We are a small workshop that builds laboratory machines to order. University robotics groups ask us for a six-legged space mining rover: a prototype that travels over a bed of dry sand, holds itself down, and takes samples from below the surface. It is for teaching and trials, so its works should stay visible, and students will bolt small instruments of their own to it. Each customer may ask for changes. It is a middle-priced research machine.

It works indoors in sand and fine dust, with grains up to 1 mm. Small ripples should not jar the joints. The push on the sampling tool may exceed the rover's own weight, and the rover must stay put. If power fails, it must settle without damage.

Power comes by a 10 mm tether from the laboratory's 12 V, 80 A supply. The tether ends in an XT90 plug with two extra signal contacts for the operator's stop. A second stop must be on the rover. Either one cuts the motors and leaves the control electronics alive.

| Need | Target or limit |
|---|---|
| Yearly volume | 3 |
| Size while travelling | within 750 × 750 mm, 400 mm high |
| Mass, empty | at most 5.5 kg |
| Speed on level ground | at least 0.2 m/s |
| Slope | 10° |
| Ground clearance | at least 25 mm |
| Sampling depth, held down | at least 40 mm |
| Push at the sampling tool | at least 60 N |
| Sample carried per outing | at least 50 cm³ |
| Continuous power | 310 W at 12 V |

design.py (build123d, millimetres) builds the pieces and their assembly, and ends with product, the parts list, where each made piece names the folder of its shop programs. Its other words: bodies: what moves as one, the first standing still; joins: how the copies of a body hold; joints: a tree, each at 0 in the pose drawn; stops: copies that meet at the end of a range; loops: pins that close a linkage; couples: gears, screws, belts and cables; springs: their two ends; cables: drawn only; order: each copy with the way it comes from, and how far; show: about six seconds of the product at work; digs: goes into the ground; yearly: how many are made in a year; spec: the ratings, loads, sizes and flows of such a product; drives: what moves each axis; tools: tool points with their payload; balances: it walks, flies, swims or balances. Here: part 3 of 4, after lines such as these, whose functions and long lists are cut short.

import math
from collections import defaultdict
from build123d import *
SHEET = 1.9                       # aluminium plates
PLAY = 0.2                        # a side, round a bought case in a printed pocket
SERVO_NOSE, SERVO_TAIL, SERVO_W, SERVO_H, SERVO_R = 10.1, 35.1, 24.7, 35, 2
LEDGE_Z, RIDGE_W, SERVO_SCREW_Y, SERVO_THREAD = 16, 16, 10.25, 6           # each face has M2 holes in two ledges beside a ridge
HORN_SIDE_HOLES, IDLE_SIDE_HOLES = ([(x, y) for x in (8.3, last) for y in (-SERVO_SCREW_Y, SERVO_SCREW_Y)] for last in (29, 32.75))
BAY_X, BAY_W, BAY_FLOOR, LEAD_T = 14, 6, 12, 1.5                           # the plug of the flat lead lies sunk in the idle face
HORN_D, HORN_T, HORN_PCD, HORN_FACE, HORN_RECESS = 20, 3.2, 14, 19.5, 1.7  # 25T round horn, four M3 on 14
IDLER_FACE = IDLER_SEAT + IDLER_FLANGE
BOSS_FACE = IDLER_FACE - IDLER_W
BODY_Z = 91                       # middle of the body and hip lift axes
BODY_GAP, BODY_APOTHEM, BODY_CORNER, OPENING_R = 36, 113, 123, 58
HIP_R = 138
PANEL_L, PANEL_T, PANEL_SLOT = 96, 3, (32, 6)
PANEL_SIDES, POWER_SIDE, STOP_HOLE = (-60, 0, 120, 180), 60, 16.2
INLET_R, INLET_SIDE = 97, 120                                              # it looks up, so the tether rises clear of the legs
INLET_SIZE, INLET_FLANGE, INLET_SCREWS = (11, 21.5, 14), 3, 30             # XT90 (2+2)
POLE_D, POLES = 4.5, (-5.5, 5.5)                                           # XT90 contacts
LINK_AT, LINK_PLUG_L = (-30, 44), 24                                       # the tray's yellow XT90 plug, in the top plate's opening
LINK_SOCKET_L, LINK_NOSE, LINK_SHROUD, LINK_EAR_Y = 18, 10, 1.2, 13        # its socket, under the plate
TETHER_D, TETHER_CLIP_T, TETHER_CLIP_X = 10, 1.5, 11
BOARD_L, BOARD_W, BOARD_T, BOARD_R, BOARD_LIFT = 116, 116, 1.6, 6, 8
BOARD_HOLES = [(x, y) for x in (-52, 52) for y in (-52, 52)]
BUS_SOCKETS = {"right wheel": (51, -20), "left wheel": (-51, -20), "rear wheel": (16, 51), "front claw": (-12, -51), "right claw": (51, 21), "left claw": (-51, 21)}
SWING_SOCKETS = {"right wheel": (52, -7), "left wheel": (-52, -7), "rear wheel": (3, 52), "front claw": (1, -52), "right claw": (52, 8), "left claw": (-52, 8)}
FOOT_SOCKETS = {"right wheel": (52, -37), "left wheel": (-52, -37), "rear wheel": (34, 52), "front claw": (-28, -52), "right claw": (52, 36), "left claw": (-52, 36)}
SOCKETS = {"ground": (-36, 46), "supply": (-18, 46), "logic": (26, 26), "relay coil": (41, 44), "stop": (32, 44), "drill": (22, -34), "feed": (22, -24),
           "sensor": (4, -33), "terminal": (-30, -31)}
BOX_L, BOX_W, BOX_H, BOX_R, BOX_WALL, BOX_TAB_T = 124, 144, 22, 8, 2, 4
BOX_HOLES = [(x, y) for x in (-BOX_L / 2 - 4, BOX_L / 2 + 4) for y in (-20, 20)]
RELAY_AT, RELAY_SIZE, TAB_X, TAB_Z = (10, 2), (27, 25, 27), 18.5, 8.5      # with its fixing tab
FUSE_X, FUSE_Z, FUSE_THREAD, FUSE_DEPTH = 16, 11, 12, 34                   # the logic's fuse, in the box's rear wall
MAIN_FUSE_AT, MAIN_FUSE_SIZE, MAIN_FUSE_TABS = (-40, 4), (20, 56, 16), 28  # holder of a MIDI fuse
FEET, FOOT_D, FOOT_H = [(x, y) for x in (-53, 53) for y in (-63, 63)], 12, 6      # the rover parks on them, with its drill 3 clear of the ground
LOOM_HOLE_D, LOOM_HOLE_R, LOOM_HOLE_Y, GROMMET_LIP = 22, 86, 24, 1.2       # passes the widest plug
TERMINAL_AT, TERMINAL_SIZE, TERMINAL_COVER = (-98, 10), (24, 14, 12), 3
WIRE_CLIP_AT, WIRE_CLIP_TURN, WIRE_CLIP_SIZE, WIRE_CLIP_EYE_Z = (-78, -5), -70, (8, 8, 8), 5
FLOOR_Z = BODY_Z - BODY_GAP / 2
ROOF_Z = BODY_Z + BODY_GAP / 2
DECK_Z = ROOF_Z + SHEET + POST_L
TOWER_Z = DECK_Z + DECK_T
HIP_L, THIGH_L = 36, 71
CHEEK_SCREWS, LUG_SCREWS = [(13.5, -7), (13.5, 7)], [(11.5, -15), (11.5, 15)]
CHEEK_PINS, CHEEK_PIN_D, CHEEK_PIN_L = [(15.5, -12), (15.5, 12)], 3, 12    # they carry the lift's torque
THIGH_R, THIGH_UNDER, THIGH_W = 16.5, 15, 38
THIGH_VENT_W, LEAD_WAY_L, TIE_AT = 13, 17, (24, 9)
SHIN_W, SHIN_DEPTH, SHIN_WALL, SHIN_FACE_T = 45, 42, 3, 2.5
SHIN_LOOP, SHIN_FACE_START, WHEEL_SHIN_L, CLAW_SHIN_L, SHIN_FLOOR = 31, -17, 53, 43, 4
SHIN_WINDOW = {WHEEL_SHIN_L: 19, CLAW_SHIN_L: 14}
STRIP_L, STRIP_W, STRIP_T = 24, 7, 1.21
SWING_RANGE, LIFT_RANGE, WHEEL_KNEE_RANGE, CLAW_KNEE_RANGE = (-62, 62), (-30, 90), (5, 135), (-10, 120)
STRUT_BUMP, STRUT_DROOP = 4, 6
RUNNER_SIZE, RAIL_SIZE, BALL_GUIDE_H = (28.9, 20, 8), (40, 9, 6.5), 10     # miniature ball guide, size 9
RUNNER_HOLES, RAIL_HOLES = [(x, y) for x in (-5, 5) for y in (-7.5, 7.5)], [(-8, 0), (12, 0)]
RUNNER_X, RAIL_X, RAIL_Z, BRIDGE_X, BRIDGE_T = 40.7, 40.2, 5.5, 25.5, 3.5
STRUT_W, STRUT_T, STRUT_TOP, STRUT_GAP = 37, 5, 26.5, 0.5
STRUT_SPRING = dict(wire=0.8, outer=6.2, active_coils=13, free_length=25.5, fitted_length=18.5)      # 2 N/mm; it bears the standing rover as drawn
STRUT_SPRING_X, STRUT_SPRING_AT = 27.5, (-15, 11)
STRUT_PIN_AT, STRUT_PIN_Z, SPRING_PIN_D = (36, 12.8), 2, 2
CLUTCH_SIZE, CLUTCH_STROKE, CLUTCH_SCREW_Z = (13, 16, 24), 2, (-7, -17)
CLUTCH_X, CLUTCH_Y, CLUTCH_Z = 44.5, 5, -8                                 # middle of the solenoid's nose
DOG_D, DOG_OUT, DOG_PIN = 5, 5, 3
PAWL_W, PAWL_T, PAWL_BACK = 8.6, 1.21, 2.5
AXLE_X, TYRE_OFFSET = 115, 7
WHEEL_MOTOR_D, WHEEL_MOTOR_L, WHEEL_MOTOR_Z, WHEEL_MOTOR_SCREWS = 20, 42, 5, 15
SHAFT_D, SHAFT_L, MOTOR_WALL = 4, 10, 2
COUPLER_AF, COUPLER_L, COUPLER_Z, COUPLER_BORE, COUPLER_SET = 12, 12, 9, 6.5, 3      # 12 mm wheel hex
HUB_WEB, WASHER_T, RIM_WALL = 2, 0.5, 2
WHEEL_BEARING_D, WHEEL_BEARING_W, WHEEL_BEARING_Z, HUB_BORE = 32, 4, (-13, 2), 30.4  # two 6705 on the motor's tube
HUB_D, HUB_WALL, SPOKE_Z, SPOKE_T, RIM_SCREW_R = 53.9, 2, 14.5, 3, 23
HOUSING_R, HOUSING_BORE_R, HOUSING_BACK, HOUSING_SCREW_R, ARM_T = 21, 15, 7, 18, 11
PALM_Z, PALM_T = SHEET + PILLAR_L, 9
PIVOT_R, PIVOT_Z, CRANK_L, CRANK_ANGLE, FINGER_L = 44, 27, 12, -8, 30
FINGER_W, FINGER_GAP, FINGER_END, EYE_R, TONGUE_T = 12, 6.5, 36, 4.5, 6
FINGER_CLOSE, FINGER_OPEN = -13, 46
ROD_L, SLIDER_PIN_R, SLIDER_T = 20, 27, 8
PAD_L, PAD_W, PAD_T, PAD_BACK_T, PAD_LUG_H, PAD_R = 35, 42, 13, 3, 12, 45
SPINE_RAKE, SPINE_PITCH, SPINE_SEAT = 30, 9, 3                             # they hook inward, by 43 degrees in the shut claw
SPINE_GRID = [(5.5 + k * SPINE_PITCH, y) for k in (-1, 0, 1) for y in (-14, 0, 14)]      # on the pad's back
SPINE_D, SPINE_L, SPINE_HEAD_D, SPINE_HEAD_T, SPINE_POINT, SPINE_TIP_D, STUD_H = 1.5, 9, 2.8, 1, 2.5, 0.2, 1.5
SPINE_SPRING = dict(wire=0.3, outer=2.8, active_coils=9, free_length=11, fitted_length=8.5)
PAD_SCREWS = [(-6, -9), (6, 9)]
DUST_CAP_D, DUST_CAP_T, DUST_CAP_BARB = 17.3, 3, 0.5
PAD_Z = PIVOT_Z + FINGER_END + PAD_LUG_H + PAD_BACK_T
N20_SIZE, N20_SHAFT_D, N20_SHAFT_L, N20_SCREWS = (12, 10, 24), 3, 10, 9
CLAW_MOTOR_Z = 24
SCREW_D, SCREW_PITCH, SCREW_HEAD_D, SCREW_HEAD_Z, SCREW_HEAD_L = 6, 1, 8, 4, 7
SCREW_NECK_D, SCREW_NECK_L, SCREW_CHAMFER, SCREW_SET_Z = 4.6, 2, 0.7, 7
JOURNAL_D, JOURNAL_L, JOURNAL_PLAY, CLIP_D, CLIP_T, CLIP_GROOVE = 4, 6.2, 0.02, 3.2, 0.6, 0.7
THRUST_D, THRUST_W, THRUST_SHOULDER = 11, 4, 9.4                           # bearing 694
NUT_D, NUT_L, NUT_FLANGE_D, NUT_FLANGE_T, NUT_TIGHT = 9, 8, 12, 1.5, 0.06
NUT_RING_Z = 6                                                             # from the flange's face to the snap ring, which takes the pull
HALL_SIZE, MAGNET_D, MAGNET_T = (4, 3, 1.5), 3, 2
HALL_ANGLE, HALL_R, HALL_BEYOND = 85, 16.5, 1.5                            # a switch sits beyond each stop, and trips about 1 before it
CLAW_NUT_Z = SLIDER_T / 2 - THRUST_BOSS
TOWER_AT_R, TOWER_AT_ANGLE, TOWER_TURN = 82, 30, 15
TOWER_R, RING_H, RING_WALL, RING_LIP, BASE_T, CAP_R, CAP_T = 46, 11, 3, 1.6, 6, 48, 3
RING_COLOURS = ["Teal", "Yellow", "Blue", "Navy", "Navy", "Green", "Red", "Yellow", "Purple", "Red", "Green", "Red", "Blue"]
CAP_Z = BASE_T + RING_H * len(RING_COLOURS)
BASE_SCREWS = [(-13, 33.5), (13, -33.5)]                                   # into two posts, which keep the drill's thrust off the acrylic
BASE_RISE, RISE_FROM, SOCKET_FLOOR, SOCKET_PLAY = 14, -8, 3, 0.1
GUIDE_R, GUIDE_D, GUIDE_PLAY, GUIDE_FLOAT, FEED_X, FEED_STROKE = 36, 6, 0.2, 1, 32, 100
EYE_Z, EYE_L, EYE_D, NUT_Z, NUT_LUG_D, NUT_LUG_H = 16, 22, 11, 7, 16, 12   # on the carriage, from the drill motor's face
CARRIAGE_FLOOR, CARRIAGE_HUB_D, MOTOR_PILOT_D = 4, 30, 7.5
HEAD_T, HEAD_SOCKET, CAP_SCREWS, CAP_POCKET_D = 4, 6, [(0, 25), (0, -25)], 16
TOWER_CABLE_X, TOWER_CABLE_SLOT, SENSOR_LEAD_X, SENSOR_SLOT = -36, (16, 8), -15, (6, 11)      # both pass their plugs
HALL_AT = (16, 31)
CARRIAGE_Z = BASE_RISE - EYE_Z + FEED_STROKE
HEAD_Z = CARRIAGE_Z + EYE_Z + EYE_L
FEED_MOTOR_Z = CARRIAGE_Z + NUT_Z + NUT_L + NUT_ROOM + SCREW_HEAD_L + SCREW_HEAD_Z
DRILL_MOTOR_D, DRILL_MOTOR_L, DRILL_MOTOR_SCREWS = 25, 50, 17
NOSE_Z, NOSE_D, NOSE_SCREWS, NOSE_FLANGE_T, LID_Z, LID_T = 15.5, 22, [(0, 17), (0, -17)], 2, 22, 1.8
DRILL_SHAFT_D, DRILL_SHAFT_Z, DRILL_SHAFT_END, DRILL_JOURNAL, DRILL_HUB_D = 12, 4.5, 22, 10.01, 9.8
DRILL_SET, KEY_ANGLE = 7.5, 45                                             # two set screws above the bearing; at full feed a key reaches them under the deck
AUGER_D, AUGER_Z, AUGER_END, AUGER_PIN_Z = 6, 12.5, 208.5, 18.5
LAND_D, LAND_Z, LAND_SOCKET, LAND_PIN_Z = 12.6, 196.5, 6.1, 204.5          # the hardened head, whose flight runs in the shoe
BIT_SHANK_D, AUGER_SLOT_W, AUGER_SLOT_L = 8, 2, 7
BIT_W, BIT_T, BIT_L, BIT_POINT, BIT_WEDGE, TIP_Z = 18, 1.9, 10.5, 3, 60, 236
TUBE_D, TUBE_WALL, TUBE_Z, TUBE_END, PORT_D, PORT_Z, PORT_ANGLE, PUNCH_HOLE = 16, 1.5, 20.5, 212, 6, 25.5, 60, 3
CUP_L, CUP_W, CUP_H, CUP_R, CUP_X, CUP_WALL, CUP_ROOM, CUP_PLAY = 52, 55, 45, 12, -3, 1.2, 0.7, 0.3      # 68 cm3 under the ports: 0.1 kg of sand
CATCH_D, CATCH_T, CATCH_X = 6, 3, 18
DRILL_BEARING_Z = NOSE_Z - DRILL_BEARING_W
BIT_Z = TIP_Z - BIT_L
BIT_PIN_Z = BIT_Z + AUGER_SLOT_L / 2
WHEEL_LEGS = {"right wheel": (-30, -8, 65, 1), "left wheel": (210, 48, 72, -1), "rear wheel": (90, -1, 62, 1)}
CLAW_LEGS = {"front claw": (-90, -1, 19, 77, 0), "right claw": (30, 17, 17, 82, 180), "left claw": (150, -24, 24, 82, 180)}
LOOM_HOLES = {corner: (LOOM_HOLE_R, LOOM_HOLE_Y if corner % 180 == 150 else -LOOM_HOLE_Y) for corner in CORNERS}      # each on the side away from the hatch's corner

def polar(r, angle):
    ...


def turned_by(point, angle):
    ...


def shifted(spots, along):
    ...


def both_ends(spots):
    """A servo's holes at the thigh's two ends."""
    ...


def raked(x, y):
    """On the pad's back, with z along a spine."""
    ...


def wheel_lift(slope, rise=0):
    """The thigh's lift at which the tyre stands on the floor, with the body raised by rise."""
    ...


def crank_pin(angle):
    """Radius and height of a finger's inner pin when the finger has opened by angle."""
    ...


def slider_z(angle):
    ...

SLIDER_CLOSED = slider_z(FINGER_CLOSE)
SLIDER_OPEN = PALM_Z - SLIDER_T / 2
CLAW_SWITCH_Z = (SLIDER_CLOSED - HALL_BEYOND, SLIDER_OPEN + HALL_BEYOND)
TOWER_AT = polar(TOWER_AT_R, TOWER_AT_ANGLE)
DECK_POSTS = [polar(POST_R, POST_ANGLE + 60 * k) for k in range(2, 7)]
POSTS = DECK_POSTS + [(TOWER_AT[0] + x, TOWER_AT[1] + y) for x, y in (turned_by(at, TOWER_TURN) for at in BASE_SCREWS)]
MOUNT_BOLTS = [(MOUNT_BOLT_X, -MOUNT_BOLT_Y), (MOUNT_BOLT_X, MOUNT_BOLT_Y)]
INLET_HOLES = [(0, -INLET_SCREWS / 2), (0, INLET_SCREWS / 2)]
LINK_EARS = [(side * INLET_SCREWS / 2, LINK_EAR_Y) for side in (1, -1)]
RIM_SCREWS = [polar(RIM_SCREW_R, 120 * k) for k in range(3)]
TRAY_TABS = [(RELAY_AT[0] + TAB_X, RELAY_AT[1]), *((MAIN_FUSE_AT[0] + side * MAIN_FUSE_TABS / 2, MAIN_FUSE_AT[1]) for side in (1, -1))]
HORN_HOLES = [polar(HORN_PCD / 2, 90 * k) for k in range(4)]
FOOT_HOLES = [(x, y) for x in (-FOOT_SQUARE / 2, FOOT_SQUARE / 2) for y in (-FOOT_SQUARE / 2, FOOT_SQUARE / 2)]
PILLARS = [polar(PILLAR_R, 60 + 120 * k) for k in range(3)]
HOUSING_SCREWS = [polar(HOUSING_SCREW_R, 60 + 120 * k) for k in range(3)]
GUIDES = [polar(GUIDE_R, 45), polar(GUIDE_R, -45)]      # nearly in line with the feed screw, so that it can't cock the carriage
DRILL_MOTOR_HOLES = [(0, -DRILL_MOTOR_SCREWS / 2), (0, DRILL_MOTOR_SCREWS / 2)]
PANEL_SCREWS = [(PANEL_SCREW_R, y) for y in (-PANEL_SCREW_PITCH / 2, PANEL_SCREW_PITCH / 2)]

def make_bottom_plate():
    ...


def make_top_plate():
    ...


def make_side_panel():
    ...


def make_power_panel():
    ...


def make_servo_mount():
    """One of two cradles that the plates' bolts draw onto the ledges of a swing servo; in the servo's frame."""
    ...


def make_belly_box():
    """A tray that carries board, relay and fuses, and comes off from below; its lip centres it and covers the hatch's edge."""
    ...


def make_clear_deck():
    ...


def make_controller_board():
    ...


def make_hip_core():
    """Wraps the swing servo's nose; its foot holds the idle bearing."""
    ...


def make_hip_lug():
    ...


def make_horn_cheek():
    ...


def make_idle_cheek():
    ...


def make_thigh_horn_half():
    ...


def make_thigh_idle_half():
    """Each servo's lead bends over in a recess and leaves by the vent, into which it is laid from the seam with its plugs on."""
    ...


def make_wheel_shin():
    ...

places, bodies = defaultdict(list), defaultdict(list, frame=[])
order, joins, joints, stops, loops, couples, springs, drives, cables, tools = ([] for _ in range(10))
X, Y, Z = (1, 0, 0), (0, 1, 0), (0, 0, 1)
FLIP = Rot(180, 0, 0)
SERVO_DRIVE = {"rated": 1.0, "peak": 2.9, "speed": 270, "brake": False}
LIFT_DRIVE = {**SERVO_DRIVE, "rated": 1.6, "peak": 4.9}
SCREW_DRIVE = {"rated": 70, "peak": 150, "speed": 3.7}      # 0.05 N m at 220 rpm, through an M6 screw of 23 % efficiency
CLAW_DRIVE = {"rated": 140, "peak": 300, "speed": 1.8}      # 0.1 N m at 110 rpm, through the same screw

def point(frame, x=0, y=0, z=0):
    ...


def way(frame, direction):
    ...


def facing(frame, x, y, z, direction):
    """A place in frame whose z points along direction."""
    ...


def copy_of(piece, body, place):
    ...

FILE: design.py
def step(steps, names, come_from=None, travel=30):
    steps.append({"put": list(names), **({"from": come_from, "travel": travel} if steps and come_from else {})})


def put(steps, piece, body, place, come_from=None, travel=30):
    """One copy, which comes along its own z unless another way is given."""
    name = copy_of(piece, body, place)
    step(steps, [name], come_from or way(place, Z), travel)
    return name


def put_all(steps, piece, body, spots, come_from=None, travel=20):
    names = [copy_of(piece, body, place) for place in spots]
    step(steps, names, come_from or way(spots[0], Z), travel)
    return names


def put_unit(steps, fixed, moving, come_from, travel=40):
    """The two parts of one bought unit, each as (piece, body, place)."""
    names = [copy_of(*fixed), copy_of(*moving)]
    step(steps, names, come_from, travel)
    return names


def put_group(steps, name, own_steps, come_from, travel=60):
    steps.append({"group": name, "steps": own_steps})
    steps.append({"put": ["@" + name], "from": come_from, "travel": travel})


def up(frame, spots, z):
    return [frame * Pos(x, y, z) for x, y in spots]


def down(frame, spots, z):
    return [frame * Pos(x, y, z) * FLIP for x, y in spots]

def joint(name, kind, on, moves, frame, axis, limits=None, drawn=0, **more):
    limits = {"range": [round(v - drawn, 3) for v in limits]} if limits else {}
    joints.append({"name": name, "type": kind, "on": on, "moves": moves, "at": point(frame), "axis": way(frame, axis), **limits, **more})


def cable(d, finish, *through):
    """through: (body, frame, point) or (body, frame, point, direction)."""
    cables.append({"d": d, "finish": finish, "through": [[body, point(frame, *at), *(way(frame, v) for v in heading)] for body, frame, at, *heading in through]})


def wires(count, d, finish, *through, beside=(1, 1, 1)):
    for k in range(count):
        shift = Pos(Vector(beside) * d * (k - (count - 1) / 2))
        cable(d, finish, *((body, frame * shift, *rest) for body, frame, *rest in through))


def idler(steps, servo, case_body, seat_body, seat_copy):
    """The bearing opposite a servo's horn, pressed into its seat from outside."""
    place = servo * FLIP * Pos(0, 0, BOSS_FACE)
    outer, _ = put_unit(steps, ("Idler outer ring", seat_body, place), ("Idler inner ring", case_body, place), way(place, Z), 10)
    joins.append([outer, seat_copy, "press"])


def idler_screw(steps, servo, case_body):
    put(steps, "Screw M3x8", case_body, servo * FLIP * Pos(0, 0, IDLER_FACE))


def put_servo(steps, piece, case_body, case, horn_body, horn):
    unit = put_unit(steps, (piece, case_body, case), (f"{piece} horn", horn_body, horn), way(case, Z))
    put(steps, "Screw M3x5", horn_body, horn * Pos(0, 0, HORN_FACE - HORN_RECESS))
    return unit


def corner_frame(corner):
    return Rot(0, 0, corner) * Pos(HIP_R, 0, BODY_Z)


def screw_drive(steps, name, piece, gearmotor, body, motor):
    """An N20 gearmotor with its lead screw, whose set screw looks along -x of motor."""
    spindle = motor * Rot(0, 0, 180)
    unit = put_unit(steps, (gearmotor, body, motor), (f"{gearmotor} shaft", name, spindle), way(motor, (0, 0, -1)))
    put_all(steps, "Screw M1.6x4", body, up(motor, [(-N20_SCREWS / 2, 0), (N20_SCREWS / 2, 0)], MOTOR_WALL), travel=40)
    lead = put(steps, piece, name, spindle, travel=40)
    put(steps, "Set screw M2x3", name, facing(spindle, N20_SHAFT_D / 2 - 0.5 + 3, 0, SCREW_SET_Z, X))
    joint(name, "hinge", body, name, motor, Z)
    return unit, lead


def drive_nut(steps, body, place):
    """Pressed in up to its flange, and locked from the other side."""
    nut = put(steps, "Drive nut", body, place)
    put(steps, "Snap ring 9", body, place * Pos(0, 0, -NUT_RING_Z) * FLIP)
    return nut


def build_body():
    floor, roof = Pos(0, 0, FLOOR_Z), Pos(0, 0, ROOF_Z)
    bottom = put(order, "Bottom plate", "frame", floor * Pos(0, 0, -SHEET))
    joins.extend([nut, bottom, "press"] for nut in put_all(order, "Clinch nut", "frame", up(floor, BOX_HOLES, 0)))
    put_all(order, "Loom grommet", "frame", up(floor, [turned_by(at, corner) for corner, at in LOOM_HOLES.items()], -SHEET))

    swing_servos, servos = {}, []
    for leg, (corner, swing, *_) in {**WHEEL_LEGS, **CLAW_LEGS}.items():
        servos.append(corner_frame(corner) * Rot(0, 0, 180))
        put(order, "Servo mount", "frame", servos[-1] * FLIP, list(Z))
        swing_servos[leg] = put_servo(order, "Servo", "frame", servos[-1], f"{leg} hip", corner_frame(corner) * Rot(0, 0, swing))
        put(order, "Servo mount", "frame", servos[-1])

    def wall(side):
        return Rot(0, 0, side) * Plane((BODY_APOTHEM, 0, BODY_Z), (0, -1, 0), (-1, 0, 0)).location

    put_all(order, "Side panel", "frame", [wall(side) for side in PANEL_SIDES], list(Z), 40)
    steps, panel = [], wall(POWER_SIDE)
    put(steps, "Power panel", "frame", panel)
    put(steps, "Stop button", "frame", panel * FLIP)
    put(steps, "Stop button nut", "frame", panel * Pos(0, 0, PANEL_T))
    put_group(order, "power panel", steps, list(Z), 40)
    put(order, "Tube wiper", "frame", floor * Pos(*TOWER_AT))
    put(order, "Tube bush", "frame", floor * Pos(*TOWER_AT))

    steps, inlet = [], roof * Rot(0, 0, INLET_SIDE) * Pos(INLET_R, 0, SHEET)
    plate = put(steps, "Top plate", "frame", roof)
    put_all(steps, "Deck post", "frame", up(roof, POSTS, SHEET))
    put_all(steps, "Screw M3x8", "frame", down(roof, POSTS, 0))
    put(steps, "Power inlet", "frame", inlet)
    put_all(steps, "Screw M3x10", "frame", up(inlet, INLET_HOLES, INLET_FLANGE))
    put_all(steps, "Lock nut M3", "frame", down(inlet, INLET_HOLES, -SHEET))
    link = roof * Pos(*LINK_AT)
    put(steps, "Tray socket", "frame", link, [0, 0, -1])
    put_all(steps, "Screw M3x10", "frame", up(link, LINK_EARS, SHEET))
    put_all(steps, "Lock nut M3", "frame", down(link, LINK_EARS, -INLET_FLANGE))
    joins.append([put(steps, "Terminal block", "frame", roof * Pos(*TERMINAL_AT, SHEET)), plate, "glue"])
    joins.append([put(steps, "Wire clip", "frame", roof * Pos(*WIRE_CLIP_AT, SHEET) * Rot(0, 0, WIRE_CLIP_TURN)), plate, "glue"])
    put_group(order, "roof", steps, list(Z), 20)
    outside = BODY_GAP / 2 + SHEET
    for piece, side, spots, z in (("Screw M2x8", up, HORN_SIDE_HOLES[2:], outside), ("Screw M2x8", down, IDLE_SIDE_HOLES[2:], -outside),
                                  ("Screw M3x45", up, MOUNT_BOLTS, outside), ("Lock nut M3", down, MOUNT_BOLTS, -outside)):
        put_all(order, piece, "frame", [place for servo in servos for place in side(servo, spots, z)], travel=50)
    put_all(order, "Tapping screw 2.9x9.5", "frame", [place for side in (*PANEL_SIDES, POWER_SIDE) for place in up(roof * Rot(0, 0, side), PANEL_SCREWS, SHEET)])
    return swing_servos


def build_tray():
    """The electrics get their heavy leads on the bench, and go in last, from below, by four screws. Their one power plug is then pushed home through the top plate's opening."""
    steps, box, board = [], Pos(0, 0, FLOOR_Z - SHEET - BOX_H), Pos(0, 0, FLOOR_Z + BOARD_LIFT)
    tray = put(steps, "Belly box", "frame", box)
    joins.extend([foot, tray, "glue"] for foot in put_all(steps, "Foot", "frame", up(box, FEET, 0), [0, 0, -1]))
    fuse = facing(box, FUSE_X, BOX_W / 2, FUSE_Z, Y)
    put(steps, "Fuse holder", "frame", fuse, travel=40)
    put(steps, "Fuse holder nut", "frame", fuse * Pos(0, 0, -BOX_WALL) * FLIP, travel=40)
    put(steps, "Relay", "frame", box * Pos(*RELAY_AT, BOX_WALL))
    put(steps, "Main fuse", "frame", box * Pos(*MAIN_FUSE_AT))
    put_all(steps, "Tapping screw 2.9x9.5", "frame", up(box, TRAY_TABS, BOX_WALL + TAB_Z + 1.5))
    put(steps, "Controller board", "frame", board)
    put_all(steps, "Tapping screw 2.9x9.5", "frame", up(board, BOARD_HOLES, BOARD_T))
    put_group(order, "tray", steps, [0, 0, -1], 40)
    put_all(order, "Screw M3x8", "frame", down(box, BOX_HOLES, BOX_H - BOX_TAB_T))
    link = copy_of("Tray plug", "frame", Pos(*LINK_AT, ROOF_Z))
    order.append({"put": [link], "path": [[0, -LINK_NOSE - 2, 0], [0, 0, 25], [-15, -180, 0]]})
    joins.append([link, "Tray socket-1", "press"])      # by its split contact pins


def build_wheel(leg, shin, side):
    """The shin with its clutch and spring, and the fork with ball guide, motor and wheel."""
    body, strut, wheel, dog = f"{leg} shin", f"{leg} strut", leg, f"{leg} clutch"
    steps, outward = [], way(shin, X)
    shell = put(steps, "Wheel shin", body, shin)
    own, clutch = [], shin * Plane((CLUTCH_X, CLUTCH_Y, CLUTCH_Z), X, Y).location
    clevis = shin * Pos(CLUTCH_X, CLUTCH_Y + DOG_PIN, CLUTCH_Z)
    solenoid = put_unit(own, ("Clutch coil", body, clutch), ("Clutch dog", dog, clutch), None)
    put(own, "Clutch pawl", dog, clevis * Pos(0, 0, -PAWL_T / 2), way(shin, Y), 10)
    joins.append([put(own, "Cross pin 2x6", dog, clevis * Pos(0, 0, -3), travel=10), solenoid[1], "press"])
    put_group(steps, dog, own, way(shin, (0, 0, -1)), 30)
    put_all(steps, "Countersunk screw M2x4", body, [facing(shin, WHEEL_SHIN_L, CLUTCH_Y + z, CLUTCH_Z, X) for z in CLUTCH_SCREW_Z])
    spring_at = facing(shin, STRUT_SPRING_X, *STRUT_SPRING_AT, X)
    spring = put(steps, "Strut spring", body, spring_at)

    fork_steps, rail, runner = [], shin * Pos(RAIL_X, 0, RAIL_Z), shin * Pos(RUNNER_X, 0, RAIL_Z)
    axle = shin * Plane((AXLE_X, side * TYRE_OFFSET, 0), X, (0, -side, 0)).location
    motor = axle * Pos(0, 0, WHEEL_MOTOR_Z)
    fork = put(fork_steps, "Right fork" if side > 0 else "Left fork", strut, shin)
    put_unit(fork_steps, ("Strut runner", body, runner), ("Strut rail", strut, rail), way(shin, (-1, 0, 0)))
    put_all(fork_steps, "Countersunk screw M4x10", strut, down(rail, RAIL_HOLES, -STRUT_T))
    unit = put_unit(fork_steps, ("Wheel motor", strut, motor), ("Wheel motor shaft", wheel, motor * Rot(0, 0, 90)), way(axle, (0, 0, -1)), 60)
    put_all(fork_steps, "Screw M2.5x5", strut, up(motor, [(0, -WHEEL_MOTOR_SCREWS / 2), (0, WHEEL_MOTOR_SCREWS / 2)], MOTOR_WALL))
    hub_steps, rim_steps = [], []
    hub_copy = put(hub_steps, "Wheel hub", wheel, axle)
    for z, come_from in zip(WHEEL_BEARING_Z, (way(axle, (0, 0, -1)), way(axle, Z))):
        outer, _ = put_unit(hub_steps, ("Wheel outer ring", wheel, axle * Pos(0, 0, z)), ("Wheel inner ring", strut, axle * Pos(0, 0, z)), come_from, 20)
        joins.append([outer, hub_copy, "press"])
    put_group(fork_steps, f"{leg} hub", hub_steps, way(axle, Z), 30)
    put(fork_steps, "Snap ring 25", strut, axle * Pos(0, 0, WHEEL_BEARING_Z[1] + WHEEL_BEARING_W), travel=15)
    put(fork_steps, "Wheel coupler", wheel, axle * Pos(0, 0, COUPLER_Z))
    put(fork_steps, "Set screw M3x3", wheel, facing(axle, 0, SHAFT_D / 2 - 0.5 + 3, COUPLER_Z + COUPLER_SET, Y))
    rim = put(rim_steps, "Rim", wheel, axle)
    joins.append([rim, put(rim_steps, "Tyre", wheel, axle, travel=40), "glue"])
    put_group(fork_steps, f"{leg} rim and tyre", rim_steps, way(axle, Z), 45)
    put_all(fork_steps, "Rim screw", wheel, up(axle, RIM_SCREWS, SPOKE_Z + SPOKE_T))      # they keep side loads off the motor's shaft
    hub = axle * Pos(0, 0, COUPLER_Z + COUPLER_L + HUB_WEB)
    put(fork_steps, "Wave washer M4", wheel, hub)      # the hexagon carries the torque; the screw only keeps it seated
    put(fork_steps, "Screw M4x8", wheel, hub * Pos(0, 0, WASHER_T))
    put_group(steps, f"{leg} fork", fork_steps, outward, 40)
    put_all(steps, "Screw M3x6", body, up(runner, RUNNER_HOLES, BALL_GUIDE_H + BRIDGE_T))
    pin = put(steps, "Strut pin", body, shin * Pos(*STRUT_PIN_AT, STRUT_PIN_Z))
    joins.append([pin, shell, "press"])

    joint(strut, "slide", body, strut, runner * Pos(0, 0, RAIL_SIZE[2] / 2), X, (-STRUT_BUMP, STRUT_DROOP), holds_by="load", lifted=True)
    # A pulse frees the plunger, whose spring lays the pawl on the rack: it drops in within 1.7 mm anywhere in the stroke. A reverse pulse latches it back.
    # Neither state takes current. The solenoid's own spring and magnet are left inside it
    joint(dog, "slide", body, dog, clutch, Z, (0, CLUTCH_STROKE))
    joint(wheel, "hinge", strut, wheel, shin * Pos(AXLE_X, side * TYRE_OFFSET, 0), Y)
    stops.extend([{"joint": strut, "at": -STRUT_BUMP, "between": [fork, shell]}, {"joint": strut, "at": STRUT_DROOP, "between": [fork, pin]},
                  {"joint": dog, "at": 0, "between": solenoid}, {"joint": dog, "at": CLUTCH_STROKE, "between": solenoid}])
    springs.append({"copy": spring, "from": [body, point(spring_at)], "to": [strut, point(spring_at, z=STRUT_SPRING["fitted_length"])]})
    drives.extend([{"joint": wheel, "by": unit, "rated": 0.25, "peak": 0.6, "speed": 360},
                   {"joint": dog, "by": solenoid, "rated": 4, "peak": 8, "speed": 100}])
    return steps, shell


def build_finger(steps, slider_steps, name, branch, body, slider, slider_copy):
    side_on = branch * Rot(90, 0, 0)                 # x outward, y along the claw, z along the pins
    pivot, finger, rod = side_on * Pos(PIVOT_R, PIVOT_Z, 0), name, f"{name} rod"
    (r, z), low = crank_pin(0), slider_z(0)
    crank, eye = side_on * Pos(r, z, 0), side_on * Pos(SLIDER_PIN_R, low, 0)

    def pin(own_steps, on, place, held_by):
        copy = put(own_steps, "Finger pin", on, place * Pos(0, 0, FINGER_W / 2), travel=12)
        joins.extend([copy, other, "press"] for other in held_by)

    put(slider_steps, "Finger rod", rod, eye * Rot(0, 0, math.degrees(math.atan2(z - low, r - SLIDER_PIN_R))) * Pos(0, 0, -TONGUE_T / 2), way(branch, X), 12)
    pin(slider_steps, slider, eye, [slider_copy])

    own, pad = [], branch * Pos(PAD_R, 0, PAD_Z)
    behind = way(pad, (0, 0, -1))
    put(own, "Pad", finger, pad)
    seats = [pad * raked(*at).offset(SPINE_SEAT).location for at in SPINE_GRID]
    slant = way(seats[0], (0, 0, -1))
    put_all(own, "Spine", finger, [place * Pos(0, 0, SPINE_SPRING["fitted_length"] + SPINE_HEAD_T) for place in seats], slant, 25)
    put_all(own, "Spine spring", finger, seats, slant, 15)
    back = put(own, "Pad back", finger, pad, slant, 10)
    put_all(own, "Tapping screw 2.2x9.5", finger, down(pad, PAD_SCREWS, -PAD_BACK_T))
    link = put(own, "Finger", finger, pivot, behind, 15)
    pin(own, finger, pivot * Pos(0, FINGER_L, 0), [link, back])
    put_group(steps, name, own, way(branch, X), 40)
    pin(steps, finger, pivot, [link])
    pin(steps, finger, crank, [link])

    joint(finger, "hinge", body, finger, pivot, (0, 0, -1), (FINGER_CLOSE - 0.5, FINGER_OPEN + 0.5))
    joint(rod, "hinge", slider, rod, eye, Z, (-25, 25))
    loops.append({"between": [rod, finger], "at": point(crank), "axis": way(crank, Z)})


def build_claw(leg, shin, turn):
    body, slider, spindle = f"{leg} shin", f"{leg} grip", f"{leg} screw"
    claw = shin * Plane((CLAW_SHIN_L, 0, 0), (0, -1, 0), X).location * Rot(0, 0, turn)
    outward, inward = way(claw, Z), way(claw, (0, 0, -1))
    own = []
    housing = put(own, "Claw housing", body, claw)
    unit, lead = screw_drive(own, spindle, "Claw screw", "Claw motor", body, claw * Pos(0, 0, CLAW_MOTOR_Z))

    slider_steps, middle = [], claw * Pos(0, 0, slider_z(0))
    slider_copy = put(slider_steps, "Slider", slider, middle)
    nut = drive_nut(slider_steps, slider, middle * Pos(0, 0, CLAW_NUT_Z))
    magnet = put(slider_steps, "Magnet", slider, facing(middle * Rot(0, 0, HALL_ANGLE), HOUSING_BORE_R - 0.5 - MAGNET_T, 0, 0, X))
    put_group(own, f"{leg} slider", slider_steps, outward, 50)
    switches = put_all(own, "End switch", body, [claw * Rot(0, 0, HALL_ANGLE) * Plane((HALL_R, 0, z), Y, X).location for z in CLAW_SWITCH_Z])

    palm_steps, palm = [], claw * Pos(0, 0, PALM_Z)
    palm_copy = put(palm_steps, "Palm", body, palm)
    outer, _ = put_unit(palm_steps, ("Thrust outer ring", body, palm), ("Thrust inner ring", spindle, palm), inward, 15)
    put(palm_steps, "Snap ring 11", body, palm * FLIP, travel=15)
    put_group(own, f"{leg} palm", palm_steps, outward, 15)
    put_all(own, "Tapping screw 2.2x9.5", body, up(palm, HOUSING_SCREWS, 3.5))
    own.append({"put": [copy_of("Clip", spindle, palm * Pos(0, 0, THRUST_W) * Rot(0, 0, 180))], "path": [way(claw, (5, 0, 0)), way(claw, (0, 0, 12))]})
    joins.append([put(own, "Dust cap", body, palm * Pos(0, 0, PALM_T - DUST_CAP_T), travel=10), palm_copy, "snap"])
    for k in range(3):
        build_finger(own, slider_steps, f"{leg} finger {k + 1}", claw * Rot(0, 0, 120 * k), body, slider, slider_copy)
    put_all(own, "Pillar", body, up(claw, PILLARS, SHEET), inward, 60)
    put_all(own, "Screw M3x10", body, up(palm, PILLARS, 4), travel=40)

    steps = []
    shell = put(steps, "Claw shin", body, shin)
    put(steps, "Claw plate", body, claw)
    put_all(steps, "Tapping screw 2.9x9.5", body, up(claw, FOOT_HOLES, SHEET))
    put_group(steps, leg, own, outward, 20)
    put_all(steps, "Screw M3x8", body, down(claw, PILLARS, 0))

    joins.extend([[nut, slider_copy, "press"], [magnet, slider_copy, "glue"], [outer, palm_copy, "press"], *([switch, housing, "glue"] for switch in switches)])
    joint(slider, "slide", body, slider, middle, Z, (SLIDER_CLOSED, SLIDER_OPEN), slider_z(0))
    closed, opened = joints[-1]["range"]
    stops.extend([{"joint": slider, "at": closed, "between": [slider_copy, housing]}, {"joint": slider, "at": opened, "between": [slider_copy, palm_copy]}])
    couples.append({"follows": spindle, "drive": slider, "ratio": -360 / SCREW_PITCH, "between": [lead, nut]})
    drives.append({"joint": slider, "by": unit, **CLAW_DRIVE})
    tools.append({"on": palm_copy, "at": point(claw, z=PAD_Z + PAD_T), "payload_kg": 0.1})
    return steps, shell


def build_leg(leg, swing_servo):
    if leg in WHEEL_LEGS:
        corner, swing, slope, side = WHEEL_LEGS[leg]
        lift = wheel_lift(slope)
    else:
        corner, swing, slope, lift, turn = CLAW_LEGS[leg]
    hip = corner_frame(corner) * Rot(0, 0, swing)
    lift_axis = hip * Pos(HIP_L, 0, 0)
    thigh = lift_axis * Rot(0, -lift, 0)
    shin = thigh * Pos(THIGH_L, 0, 0) * Rot(0, lift + slope, 0)
    hip_body, thigh_body, shin_body = f"{leg} hip", f"{leg} thigh", f"{leg} shin"
    to_horn = Rot(90, 0, 0)
    flat, lift_horn, knee_horn = thigh * to_horn, lift_axis * to_horn, shin * to_horn
    knee_servo = flat * Pos(THIGH_L, 0, 0) * Rot(0, 0, 180)
    knee_piece, knee_drive = ("Lift servo", LIFT_DRIVE) if leg in WHEEL_LEGS else ("Servo", SERVO_DRIVE)      # a wheel's knee also bears its pull

    steps = []
    put(steps, "Thigh idle half", thigh_body, flat * FLIP)
    lift_unit = put_servo(steps, "Lift servo", thigh_body, flat, hip_body, lift_horn)
    knee_unit = put_servo(steps, knee_piece, thigh_body, knee_servo, shin_body, knee_horn)
    put_all(steps, "Countersunk screw M2x8", thigh_body, down(flat, both_ends(IDLE_SIDE_HOLES), -THIGH_W / 2))
    put(steps, "Thigh horn half", thigh_body, flat)
    put_all(steps, "Countersunk screw M2x8", thigh_body, up(flat, both_ends(HORN_SIDE_HOLES), THIGH_W / 2))

    own = []
    core = put(own, "Hip core", hip_body, hip)
    idler(own, corner_frame(corner), "frame", hip_body, core)
    for piece, face in (("Horn cheek", lift_horn), ("Idle cheek", lift_horn * FLIP)):
        cheek = put(own, piece, hip_body, face * Pos(0, 0, HORN_FACE))
        if piece == "Horn cheek":
            pins = put_all(own, "Cheek pin", hip_body, up(face, shifted(CHEEK_PINS, -HIP_L), HORN_FACE + SHEET - CHEEK_PIN_L))
            joins.extend([pin, other, "press"] for pin in pins for other in (cheek, core))
        put_all(own, "Tapping screw 2.9x9.5", hip_body, up(face, shifted(CHEEK_SCREWS, -HIP_L), HORN_FACE + SHEET))
    idler(own, flat, thigh_body, hip_body, cheek)
    put_group(steps, hip_body, own, way(hip, (-1, 0, 0)), 40)
    put_all(steps, "Screw M3x5", hip_body, up(lift_horn, HORN_HOLES, HORN_FACE + SHEET))
    idler_screw(steps, flat, thigh_body)

    own, shell = build_wheel(leg, shin, side) if leg in WHEEL_LEGS else build_claw(leg, shin, turn)
    idler(own, knee_servo, thigh_body, shin_body, shell)
    put_group(steps, shin_body, own, way(thigh, X), 70)
    put(steps, "Horn strip", shin_body, knee_horn * Pos(0, 0, SHIN_W / 2 - STRIP_T))
    put_all(steps, "Screw M3x6", shin_body, up(knee_horn, HORN_HOLES[::2], SHIN_W / 2))
    idler_screw(steps, knee_servo, thigh_body)

    put_group(order, f"{leg} leg", steps, way(hip, X), 40)
    idler_screw(order, corner_frame(corner), "frame")
    put(order, "Hip lug", hip_body, hip * Pos(0, 0, HORN_FACE), travel=10)
    put_all(order, "Screw M3x5", hip_body, up(hip, HORN_HOLES, HORN_FACE + SHEET))
    put_all(order, "Tapping screw 2.9x9.5", hip_body, up(hip, LUG_SCREWS, HORN_FACE + SHEET))

    joint(f"{leg} swing", "hinge", "frame", hip_body, hip, Z, SWING_RANGE, swing)
    joint(f"{leg} lift", "hinge", hip_body, thigh_body, thigh, (0, -1, 0), LIFT_RANGE, lift)
    joint(f"{leg} knee", "hinge", thigh_body, shin_body, shin, Y, WHEEL_KNEE_RANGE if leg in WHEEL_LEGS else CLAW_KNEE_RANGE, lift + slope)
    drives.extend({"joint": f"{leg} {name}", "by": unit, **rating}
                  for name, unit, rating in (("swing", swing_servo, SERVO_DRIVE), ("lift", lift_unit, LIFT_DRIVE), ("knee", knee_unit, knee_drive)))
    return hip, thigh, shin


def build_drill(carriage):
    """The carriage with motor, auger, tube and cup."""
    steps, above, below, drill = [], list(Z), [0, 0, -1], carriage * FLIP
    spindle = drill * Rot(0, 0, -KEY_ANGLE)              # its set screws and its pin face their holes
    body = put(steps, "Carriage", "carriage", carriage)
    nut = drive_nut(steps, "carriage", carriage * Pos(FEED_X, 0, NUT_Z + NUT_L))
    magnets = [put(steps, "Magnet", "carriage", carriage * Pos(*HALL_AT, z), come_from) for z, come_from in ((EYE_Z + PLAY, below), (EYE_Z + EYE_L - MAGNET_T - PLAY, above))]
    unit = put_unit(steps, ("Drill motor", "carriage", drill), ("Drill motor shaft", "drill", spindle), above, 50)
    put_all(steps, "Countersunk screw M3x8", "carriage", up(drill, DRILL_MOTOR_HOLES, CARRIAGE_FLOOR))

    own, bearing = [], drill * Pos(0, 0, DRILL_BEARING_Z)
    shaft = put(own, "Drill shaft", "drill", spindle)
    outer, inner = put_unit(own, ("Drill outer ring", "carriage", bearing), ("Drill inner ring", "drill", bearing), above, 15)
    put_group(steps, "drill shaft", own, below, 15)
    put(steps, "Set screw M3x3", "drill", facing(spindle, SHAFT_D / 2 - 0.5 + 3, 0, DRILL_SET, X))
    put(steps, "Set screw M3x3", "drill", facing(spindle, 0, SHAFT_D / 2 + 3, DRILL_SET, Y))

    own, catch = [], drill * Pos(CATCH_X, 0, LID_Z)
    nose = put(own, "Drill nose", "carriage", drill)
    lid_magnet = put(own, "Cup magnet", "carriage", catch * Pos(0, 0, -CATCH_T))
    put_group(steps, "drill nose", own, below, 15)
    put_all(steps, "Tapping screw 2.9x9.5", "carriage", up(drill, NOSE_SCREWS, NOSE_Z + NOSE_FLANGE_T))
    tube = put(steps, "Sample tube", "carriage", drill)      # a pin through spout and port clocks it while the glue sets
    shoe = put(steps, "Tube shoe", "carriage", drill * Pos(0, 0, TUBE_END))

    own = []
    auger = put(own, "Auger", "drill", spindle)
    flight = put(own, "Auger flight", "drill", spindle, travel=TIP_Z)
    head = put(own, "Auger head", "drill", spindle)
    head_pin = put(own, "Cross pin 2x8", "drill", facing(spindle, 0, -BIT_SHANK_D / 2, LAND_PIN_Z, Y), travel=12)
    put_group(steps, "auger", own, below, TIP_Z)
    pin = put(steps, "Cross pin 2x12", "drill", facing(spindle, -DRILL_SHAFT_D / 2, 0, AUGER_PIN_Z, X), travel=40)

    own = []
    cup = put(own, "Sample cup", "carriage", drill)
    cup_magnet = put(own, "Cup magnet", "carriage", catch * Pos(0, 0, PLAY), above)
    put_group(steps, "sample cup", own, way(drill, X), CUP_L + 5)

    joins.extend([[nut, body, "press"], *([magnet, body, "glue"] for magnet in magnets), [outer, body, "press"], [inner, shaft, "press"], [tube, nose, "glue"], [flight, auger, "glue"],
                  [shoe, tube, "glue"], [head_pin, head, "press"], [head_pin, auger, "press"],
                  [pin, shaft, "press"], [pin, auger, "press"], [lid_magnet, nose, "glue"], [cup_magnet, cup, "glue"], [cup_magnet, lid_magnet, "magnet"]])
    joint("feed", "slide", "frame", "carriage", carriage * Pos(*GUIDES[0], EYE_Z + EYE_L / 2), (0, 0, -1), (0, FEED_STROKE))
    joint("drill", "hinge", "carriage", "drill", drill, Z)
    drives.append({"joint": "drill", "by": unit, "rated": 0.2, "peak": 0.5, "speed": 6300})
    return steps, body, nut, head, spindle

def build_tower():
    tower = Pos(*TOWER_AT, TOWER_Z) * Rot(0, 0, TOWER_TURN)
    above, below, carriage = list(Z), [0, 0, -1], tower * Pos(0, 0, CARRIAGE_Z)
    put(order, "Clear deck", "frame", Pos(0, 0, DECK_Z))
    clip_at = DECK_POSTS[0]                              # the tether's drag goes into this post
    put_all(order, "Washer M3", "frame", up(Location(), DECK_POSTS, TOWER_Z))
    put(order, "Tether clip", "frame", Pos(*clip_at, TOWER_Z + WASHER_T) * Rot(0, 0, INLET_SIDE + 90))
    put_all(order, "Screw M3x10", "frame", [Pos(*at, TOWER_Z + WASHER_T + (TETHER_CLIP_T if at == clip_at else 0)) for at in DECK_POSTS])

    steps = []
    base = put(steps, "Tower base", "frame", tower)
    feed_axis = tower * Pos(FEED_X, 0, 0)
    outer, _ = put_unit(steps, ("Thrust outer ring", "frame", feed_axis), ("Thrust inner ring", "feed screw", feed_axis), below, 15)
    low_switch = put(steps, "End switch", "frame", tower * Pos(*HALL_AT, BASE_RISE - HALL_SIZE[2] - PLAY))
    put_all(steps, "Guide rod", "frame", up(tower, GUIDES, SOCKET_FLOOR))
    put_all(steps, "Countersunk screw M3x8", "frame", down(tower, GUIDES, 0))
    own, carriage_copy, nut, auger_head, spindle = build_drill(carriage)
    put_group(steps, "carriage", own, above, 280)

    own, head = [], tower * Pos(0, 0, HEAD_Z)
    head_copy = put(own, "Feed head", "frame", head)
    high_switch = put(own, "End switch", "frame", head * Pos(*HALL_AT, PLAY), below)
    feed_unit, lead = screw_drive(own, "feed screw", "Feed screw", "Screw motor", "frame", tower * Pos(FEED_X, 0, FEED_MOTOR_Z) * Rot(0, 180, 0))
    put_group(steps, "feed head", own, above, 150)
    put_all(steps, "Screw M3x8", "frame", up(head, GUIDES, HEAD_SOCKET + SOCKET_FLOOR))
    put(steps, "Clip", "feed screw", feed_axis * Pos(0, 0, -CLIP_T) * Rot(0, 0, 180), way(tower, X), 10)
    put(steps, "Snap ring 11", "frame", feed_axis * FLIP, travel=15)
    put_group(order, "sampler", steps, above, 150)
    put_all(order, "Screw M3x14", "frame", up(tower, BASE_SCREWS, BASE_T), travel=CAP_Z + 14)
    bit = put(order, "Drill bit", "drill", spindle * Pos(0, BIT_T / 2, BIT_Z) * Rot(90, 0, 0), below, 12)      # it is wider than the bush, and goes on from below
    pin = put(order, "Cross pin 2x8", "drill", facing(spindle, 0, -BIT_SHANK_D / 2, BIT_PIN_Z, Y), travel=12)

    for k, colour in enumerate(RING_COLOURS):
        put(order, f"{colour} ring", "frame", tower * Pos(0, 0, BASE_T + k * RING_H), travel=CAP_Z)
    cap = put(order, "Tower cap", "frame", tower * Pos(0, 0, CAP_Z))
    put_all(order, "Tapping screw 2.9x9.5", "frame", up(tower, CAP_SCREWS, CAP_Z + CAP_T))
    sensor = put(order, "Tilt sensor", "frame", tower * Pos(0, 0, CAP_Z + CAP_T) * Rot(0, 0, -TOWER_TURN - 7.5))

    joins.extend([[outer, base, "press"], [low_switch, base, "glue"], [high_switch, head_copy, "glue"], [pin, auger_head, "press"], [sensor, cap, "glue"]])
    stops.extend([{"joint": "feed", "at": 0, "between": [carriage_copy, head_copy]}, {"joint": "feed", "at": FEED_STROKE, "between": [carriage_copy, base]}])
    couples.append({"follows": "feed screw", "drive": "feed", "ratio": -360 / SCREW_PITCH, "between": [lead, nut]})
    drives.append({"joint": "feed", "by": feed_unit, **SCREW_DRIVE})
    tools.append({"on": bit, "at": point(spindle, z=TIP_Z), "payload_kg": 0.1})
    return tower


legs = {leg: build_leg(leg, servo) for leg, servo in build_body().items()}
tower_frame = build_tower()
build_tray()

# ---- Supply rails
# The tether brings 12 V from an 80 A source. All drives take 26 A at their ratings, and 77 A if all stall at once.
# +12M: inlet and tray's plug (both 90 A in peaks) -> 40 A MIDI fuse, which bears 80 A for seconds -> 70 A relay -> two M4 terminals of the board, all in 6 mm2. It feeds servos and bridges.
# +12L: main fuse's inlet bolt -> its own 2 A fuse -> 5 V converter, so the controller outlives the main fuse. It also feeds the relay's 0.15 A coil, through the stop button
#   and, in series by the inlet's two signal pins, the operator's stop at the tether's other end, which is out of the legs' reach.
# +5V, 1 A: converter on the board -> controller and end switches. +3V3, 0.2 A: regulator on the board -> encoders, tilt sensor, PWM chip, ADC.
# Each leg has an 8 A time-lag fuse on the board (3.7 A rated, 11.1 A at stall), and each servo its own flat lead of 3 x 0.5 mm2 (+12M, ground, data), driver and encoder.
#   Lift and knee (4.2 + 4.2 A at most) share a 10 A plug; the swing (2.7 A) has a 3 A plug.
# Wheel leads: a DRV8870 bridge (1.65 A limit) and two encoder inputs; a second such bridge pulses the clutch (1 A for 50 ms).
# Claw leads: a bridge (0.53 A limit, the drive's peak), whose current tells the grip, and two end switches on the controller's own pull-ups.
# Tower leads: a DRV8701 with four 6 milliohm transistors for the drill (3.3 A rated, 7.5 A limit; 10 A plug, 0.75 mm2), a DRV8870 for the feed (0.53 A limit), the feed's two end switches, and I2C to the tilt sensor.
# No axis has a brake: without power the legs give way against their gearing, and the rover settles on its four rubber feet.
# Each thin lead ends in a keyed plug that passes every hole on its way, and is long enough to let the tray down; plugs, ties and that spare length are left out
PLUG_Z = FLOOR_Z + BOARD_LIFT + BOARD_T + 6
WORLD, DOWN, BACK, FORWARD = Location(), (0, 0, -1), (-1, 0, 0), (0, -1, 0)
LOOM_D, POWER_WIRE_D = 3.5, 4.4
CLUTCH_PINS = (5, 7)                                                    # the last two of a wheel's JST PH socket, from its middle
SLACK_LOW = {"right wheel": (22, -59), "left wheel": (14, -52), "rear wheel": (22, -59)}      # the bottom of each wheel leg's slack loop, from the swing axis


def plug(at):
    return ("frame", WORLD, (*at, PLUG_Z), Z)


def lay_leg_cables(leg, corner):
    """Three servo leads and the foot's loom leave the body by one grommet, and hang in a loop under the hip."""
    hip, thigh, shin = legs[leg]
    on_root, on_hip, on_thigh, on_shin = ("frame", corner_frame(corner)), (f"{leg} hip", hip), (f"{leg} thigh", thigh), (f"{leg} shin", shin)
    x, y = LOOM_HOLE_R - HIP_R, LOOM_HOLES[corner][1]
    lane, vent = (LEDGE_Z + SERVO_H / 2 + PLAY) / 2, -SERVO_W / 2 - LEAD_T

    def from_the_board(socket, dx, dy, sag):
        over = (Vector(socket) + Vector(turned_by((LOOM_HOLE_R + dx, y + dy), corner))) / 2
        return [plug(socket), ("frame", WORLD, (over.X, over.Y, ROOF_Z - 5)), (*on_root, (x + dx, y + dy, -19), DOWN), (*on_root, (-34, (y + dy) * 0.7, sag))]

    def slack(off):
        if leg in CLAW_LEGS:
            return [(*on_hip, (6, off, -31)), (*on_hip, (34, 8 + off, -31))]
        low_x, low_z = SLACK_LOW[leg]
        return [(*on_hip, (low_x - 30, off, -35)), (*on_hip, (low_x - 18, 4 + off, low_z + 8)), (*on_hip, (low_x, 10 + off, low_z))]

    cable(LEAD_T, "black rubber", *from_the_board(SWING_SOCKETS[leg], 5, 0, -29), (*on_root, (-21, y / 6, -26)), (*on_root, (-BAY_X, 0, -19), Z), (*on_root, (-BAY_X, 0, -BAY_FLOOR), Z))
    cable(LEAD_T, "black rubber", *from_the_board(BUS_SOCKETS[leg], 1, 4, -32), *slack(1), (*on_thigh, (2, lane, -23)), (*on_thigh, (BAY_X, lane, -10), Z),
          (*on_thigh, (BAY_X, BAY_FLOOR, -4), FORWARD))
    cable(LEAD_T, "black rubber", *from_the_board(BUS_SOCKETS[leg], 1, -4, -32), *slack(-2), (*on_thigh, (2, 15, -21)), (*on_thigh, (22, 14, vent - 1)), (*on_thigh, (38, 15, -THIGH_UNDER - 1), X), (*on_thigh, (49, lane, vent)),
          (*on_thigh, (THIGH_L - BAY_X - 1.5, lane, -8.5), (1, 0, 3)), (*on_thigh, (THIGH_L - BAY_X, BAY_FLOOR, -4), FORWARD))
    loom = [*from_the_board(FOOT_SOCKETS[leg], -4, 0, -36), *slack(5), (*on_thigh, (-2, 27, -19)), (*on_thigh, (TIE_AT[0], 25, -TIE_AT[1]))]
    if leg in WHEEL_LEGS:
        side, on_strut = WHEEL_LEGS[leg][3], (f"{leg} strut", shin)
        tail, branch = TYRE_OFFSET - WHEEL_MOTOR_Z + WHEEL_MOTOR_L, (*on_shin, (47, 32, -6))
        round_the_knee = [(*on_thigh, (THIGH_L - 16, 28, 10)), (*on_shin, (0, 28, 0)), (*on_shin, (16, 28, 10))]      # this bight lets the leg stretch
        round_the_fork = [(64, 41, -15)] if side > 0 else [(66, 30, 2), (72, 16, 20), (65, -14, 22), (69, -34, 20)]
        cable(LOOM_D, "black rubber", *loom, *round_the_knee, branch, *((*on_strut, spot) for spot in round_the_fork),
              (*on_strut, (88, side * 41, -side * 7)), (*on_strut, (AXLE_X - 6, side * (tail + 1.5), 0), X))
        for core, pin in enumerate(CLUTCH_PINS):                        # the clutch's cores run inside the loom as far as the branch
            start = Vector(FOOT_SOCKETS[leg]) + Vector(X if leg == "rear wheel" else Y) * pin
            cable(1, "black rubber", plug((start.X, start.Y)), *loom[1:], *round_the_knee, branch, (*on_shin, (47.5 + core, 24, -24)), (*on_shin, (48.5 + core, 6, -25)),
                  (*on_shin, (CLUTCH_X + 1.5 + core, -3, CLUTCH_Z - CLUTCH_SIZE[1] / 2), Z))
    else:
        claw = (f"{leg} shin", shin * Plane((CLAW_SHIN_L, 0, 0), (0, -1, 0), X).location * Rot(0, 0, CLAW_LEGS[leg][4] + HALL_ANGLE))
        window = CLAW_SHIN_L - SHIN_FLOOR - SHIN_WINDOW[CLAW_SHIN_L] / 2 - 1
        cable(LOOM_D, "black rubber", *loom, (*on_shin, (20, 29, -19)), (*on_shin, (25, 30, 6)), (*on_shin, (28, 25, 25)),
              (*on_shin, (window, 10, 30)), (*on_shin, (window, 0, 16), DOWN), (*on_shin, (CLAW_SHIN_L + CLAW_MOTOR_Z - N20_SIZE[2], 0, 2), X))
        for r, z in zip((HALL_R + HALL_SIZE[2] / 2, HALL_R + HALL_SIZE[2] + 0.8), CLAW_SWITCH_Z):      # branches of the loom
            wires(3, 0.7, "black rubber", (*claw, (2, 0, -7), X), (*claw, (7.5, 0, 0), Z), (*claw, (13, 0, HOUSING_BACK - 3), X), (*claw, (r + 0.5, 0, HOUSING_BACK + 2), Z), (*claw, (r, 0, z - HALL_SIZE[1] / 2), Z), beside=Y)


def at(x, y, z, *heading):
    return ("frame", WORLD, (x, y, z), *heading)


def lay_power_cables():
    """The inlet's two heavy leads stay with the roof, and end in the tray's socket. Those of the fuses and the relay stay with the tray, and pass between the board's edge and the hatch."""
    inlet = ("frame", Rot(0, 0, INLET_SIDE) * Pos(INLET_R, 0, ROOF_Z + SHEET - INLET_SIZE[2]))
    link = ("frame", Pos(*LINK_AT, ROOF_Z - INLET_SIZE[0] / 2))
    button = ("frame", Rot(0, 0, POWER_SIDE) * Pos(BODY_APOTHEM - 24, 0, BODY_Z))
    slot, high, low = BOARD_W / 2 + 4, PLUG_Z + 12, FLOOR_Z - SHEET - BOX_H + FUSE_Z
    (fuse_x, fuse_y), (relay_x, relay_y), fuse_end, (plus, minus) = MAIN_FUSE_AT, RELAY_AT, BOX_W / 2 - FUSE_DEPTH, POLES
    blades, fuse_half, (supply_x, supply_y) = relay_y - RELAY_SIZE[1] / 2, MAIN_FUSE_SIZE[1] / 2, SOCKETS["supply"]
    for pole, finish in zip(POLES, ("red plastic", "black rubber")):
        cable(POWER_WIRE_D, finish, (*inlet, (0, -pole, -POWER_WIRE_D / 2), (-1, -0.6, -0.3)), (*link, (pole, LINK_SOCKET_L, 0), (0.2, -1, 0.3)))
    cable(POWER_WIRE_D, "red plastic", (*link, (plus, -LINK_PLUG_L, 0), FORWARD), at(fuse_x, -8, high + 3), at(fuse_x, -48, PLUG_Z + 5), at(fuse_x, -slot - 1, FLOOR_Z + 5, DOWN),
          at(fuse_x, -48, low, Y), at(fuse_x, fuse_y - fuse_half, low, Y))
    cable(POWER_WIRE_D, "red plastic", at(fuse_x, fuse_y + fuse_half, low - 2, Y), at(-26, 46, low - 6, X), at(-12, 32, low - 6, FORWARD), at(-18, 0, low - 6), at(-22, -22, low - 6, FORWARD),
          at(-10, -35, low - 5, X), at(relay_x - 8, blades, low - 2, Y))
    cable(POWER_WIRE_D, "red plastic", at(relay_x + 8, blades, low + 8, FORWARD), at(0, -30, low + 8, BACK), at(supply_x, -8, low + 7, Y), at(supply_x, supply_y, low - 1, Y),
          at(supply_x, slot + 1, FLOOR_Z + 5, Z), at(supply_x, supply_y, PLUG_Z + 2, FORWARD))
    cable(POWER_WIRE_D, "black rubber", (*link, (minus, -LINK_PLUG_L, 0), FORWARD), at(-19, 2, high + 1, FORWARD), at(-31, -11, PLUG_Z + 7, BACK), at(-43, 2, PLUG_Z + 3, Y),
          at(*SOCKETS["ground"], PLUG_Z + 2, Y))
    cable(1.8, "red plastic", at(fuse_x + 4, fuse_y - fuse_half, low, FORWARD), at(-30, -31, low, X), at(-22, -20, low), at(-9, 8, low), at(-3, 36, low), at(FUSE_X - 5, fuse_end + 6, low, X))
    cable(1.8, "red plastic", at(FUSE_X, fuse_end, low, FORWARD), at(FUSE_X + 7, fuse_end - 7, low, X), at(FUSE_X + 16, 48, low + 2), at(26, slot, FLOOR_Z + 6, Z), at(27, 48, high + 3), at(*SOCKETS["logic"], PLUG_Z, DOWN))
    wires(2, 1.4, "black rubber", plug(SOCKETS["relay coil"]), at(44, 54, high), at(42, slot, FLOOR_Z, DOWN), at(42, 46, low), at(40, -14, low), at(26, -22, low - 2), at(relay_x + 8, blades, low - 2, Y))
    cable(1.4, "black rubber", plug((SOCKETS["stop"][0] + 1, SOCKETS["stop"][1])), at(38, 52, high + 3), (*button, (0, -3, 0), X))
    cable(1.4, "black rubber", (*button, (0, 3, 0), BACK), at(26, 68, high - 3), at(-24, 70, PLUG_Z), at(-42, 78, PLUG_Z), (*inlet, (-2, 0, 0), Z))
    cable(1.4, "black rubber", (*inlet, (2, 0, 0), DOWN), at(-42, 80, PLUG_Z - 2), at(-24, 68, PLUG_Z + 2), at(20, 62, high + 4), at(35, 44, high + 2), at(SOCKETS["stop"][0] - 1, SOCKETS["stop"][1], PLUG_Z, DOWN))


def lay_tower_cables():
    def coil(centre, radius, turns, top):
        """Spare length, wound up under the deck."""
        count = 6 * turns
        return [at(centre[0] + x, centre[1] + y, top - 30 + 30 * k / count + x / 6) for k in range(count + 1)
                for x, y in [polar(radius * (0.65 + 0.35 * math.sin(math.pi * k / count)), 60 * k - 90)]]

    def bight(x, y, length):
        """A loose loop that lies out over the top plate as far as x, y."""
        return [at(x - 10, y + length, ROOF_Z + 8), at(x + 5, y + length / 2, ROOF_Z + 6), at(x, y, ROOF_Z + 10), at(x - 12, y + length / 3, ROOF_Z + 24)]

    def tower(x, y, z, *heading, body="frame"):
        return (body, tower_frame, (x, y, z), *heading)

    def riser(y):
        return [tower(TOWER_CABLE_X, y, -5, Z), tower(TOWER_CABLE_X, y, BASE_T + 2, Z)]

    motor_top = CARRIAGE_Z + DRILL_MOTOR_L - 3      # the drill's lead is tied to the wall at half its stroke
    wires(2, 1.8, "white plastic", plug(SOCKETS["drill"]), at(26, -30, ROOF_Z + 4), *bight(52, -92, 54), *coil((42, -20), 27, 4, DECK_Z - 10), at(54, -14, DECK_Z - 8), at(40, 16, DECK_Z - 12), *riser(-1.5),
          tower(TOWER_CABLE_X, -1.5, motor_top - FEED_STROKE / 2, Z), tower(-26, 5, motor_top - 4, body="carriage"), tower(-DRILL_MOTOR_D / 2 + 1, 5, motor_top, X, body="carriage"), beside=X)
    wires(2, 1.8, "white plastic", plug(SOCKETS["feed"]), at(28, -22, ROOF_Z + 6), *bight(64, -80, 54), at(36, -42, DECK_Z - 43), *coil((42, -20), 20, 4, DECK_Z - 8), at(50, -12, DECK_Z - 6), at(40, 10, DECK_Z - 13), *riser(-5),
          tower(TOWER_CABLE_X, -6, 110, Z), tower(-20, -17, HEAD_Z + 8), tower(0, -17, HEAD_Z + 12), tower(FEED_X - 10, -15, CAP_Z - 3), tower(FEED_X, -N20_SIZE[1] / 2, FEED_MOTOR_Z + N20_SIZE[2] - 2, Y), beside=X)
    cable(3, "white plastic", plug(SOCKETS["sensor"]), at(6, -30, ROOF_Z + 10), at(14, -8, ROOF_Z + 36), at(32, 28, DECK_Z - 20), *riser(2), tower(TOWER_CABLE_X, 2, 110, Z),
          tower(-24, -2, HEAD_Z + 5), tower(SENSOR_LEAD_X - 1, -2, CAP_Z - 1, Z), tower(SENSOR_LEAD_X - 1, -2, CAP_Z + CAP_T, Z))
    to_switches = [plug((SOCKETS["feed"][0] + 4, SOCKETS["feed"][1])), at(30, -8, ROOF_Z + 4), at(33, 30, ROOF_Z + 40), *riser(6)]
    (x, y), edge = HALL_AT, HALL_SIZE[0] / 2
    for rise, z in ((BASE_RISE, BASE_RISE - 1), (HEAD_Z - 20, HEAD_Z + 1)):
        wires(3, 0.7, "white plastic", *to_switches, tower(-31, 20, rise), tower(-21, y - 1, z), tower(RISE_FROM - 2, y, z, X), tower(x - edge, y, z, X), beside=(0, 1.6, 0))
    terminal = (TERMINAL_AT[0] + TERMINAL_SIZE[0] / 2 - 2, ROOF_Z + SHEET + TERMINAL_SIZE[2] / 2)
    for k, finish in enumerate(("white plastic", "white plastic", "#c8782a plastic")):
        y, x = TERMINAL_AT[1] - 5 + 5 * k, SOCKETS["terminal"][0] - 2 + 2 * k
        held = at(-76, y - 3, terminal[1]) if k else ("frame", places["Wire clip"][0], (0, 0, WIRE_CLIP_EYE_Z), X)
        over = [at(-60 + 7 * k, -28 + 9 * k, ROOF_Z + 7 + 5 * k), at(x - 4, -30 + 3 * k, ROOF_Z + 4)] if k < 2 else [at(-52, 5, ROOF_Z + 15), at(-30, 10, ROOF_Z + 17), at(-14, -6, ROOF_Z + 15)]
        cable(2, finish, at(terminal[0], y, terminal[1], X), held, *over, at(x, SOCKETS["terminal"][1], PLUG_Z, DOWN))


for name, pose in {**WHEEL_LEGS, **CLAW_LEGS}.items():
    lay_leg_cables(name, pose[0])
lay_power_cables()
lay_tower_cables()


def copies(piece, shape):
    return [place * shape for place in places[piece]]


if __name__ == "__main__":
    assembly = Compound(children=[
        *copies("Bottom plate", make_bottom_plate()),  # Bottom plate
        *copies("Top plate", make_top_plate()),  # Top plate
        *copies("Side panel", make_side_panel()),  # Side panel
        *copies("Power panel", make_power_panel()),  # Power panel
        *copies("Servo mount", make_servo_mount()),  # Servo mount
        *copies("Belly box", make_belly_box()),  # Belly box
        *copies("Clear deck", make_clear_deck()),  # Clear deck
        *copies("Controller board", make_controller_board()),  # Controller board
        *copies("Hip core", make_hip_core()),  # Hip core
        *copies("Hip lug", make_hip_lug()),  # Hip lug
        *copies("Horn cheek", make_horn_cheek()),  # Horn cheek
        *copies("Idle cheek", make_idle_cheek()),  # Idle cheek
        *copies("Thigh horn half", make_thigh_horn_half()),  # Thigh horn half
        *copies("Thigh idle half", make_thigh_idle_half()),  # Thigh idle half
        *copies("Wheel shin", make_wheel_shin()),  # Wheel shin
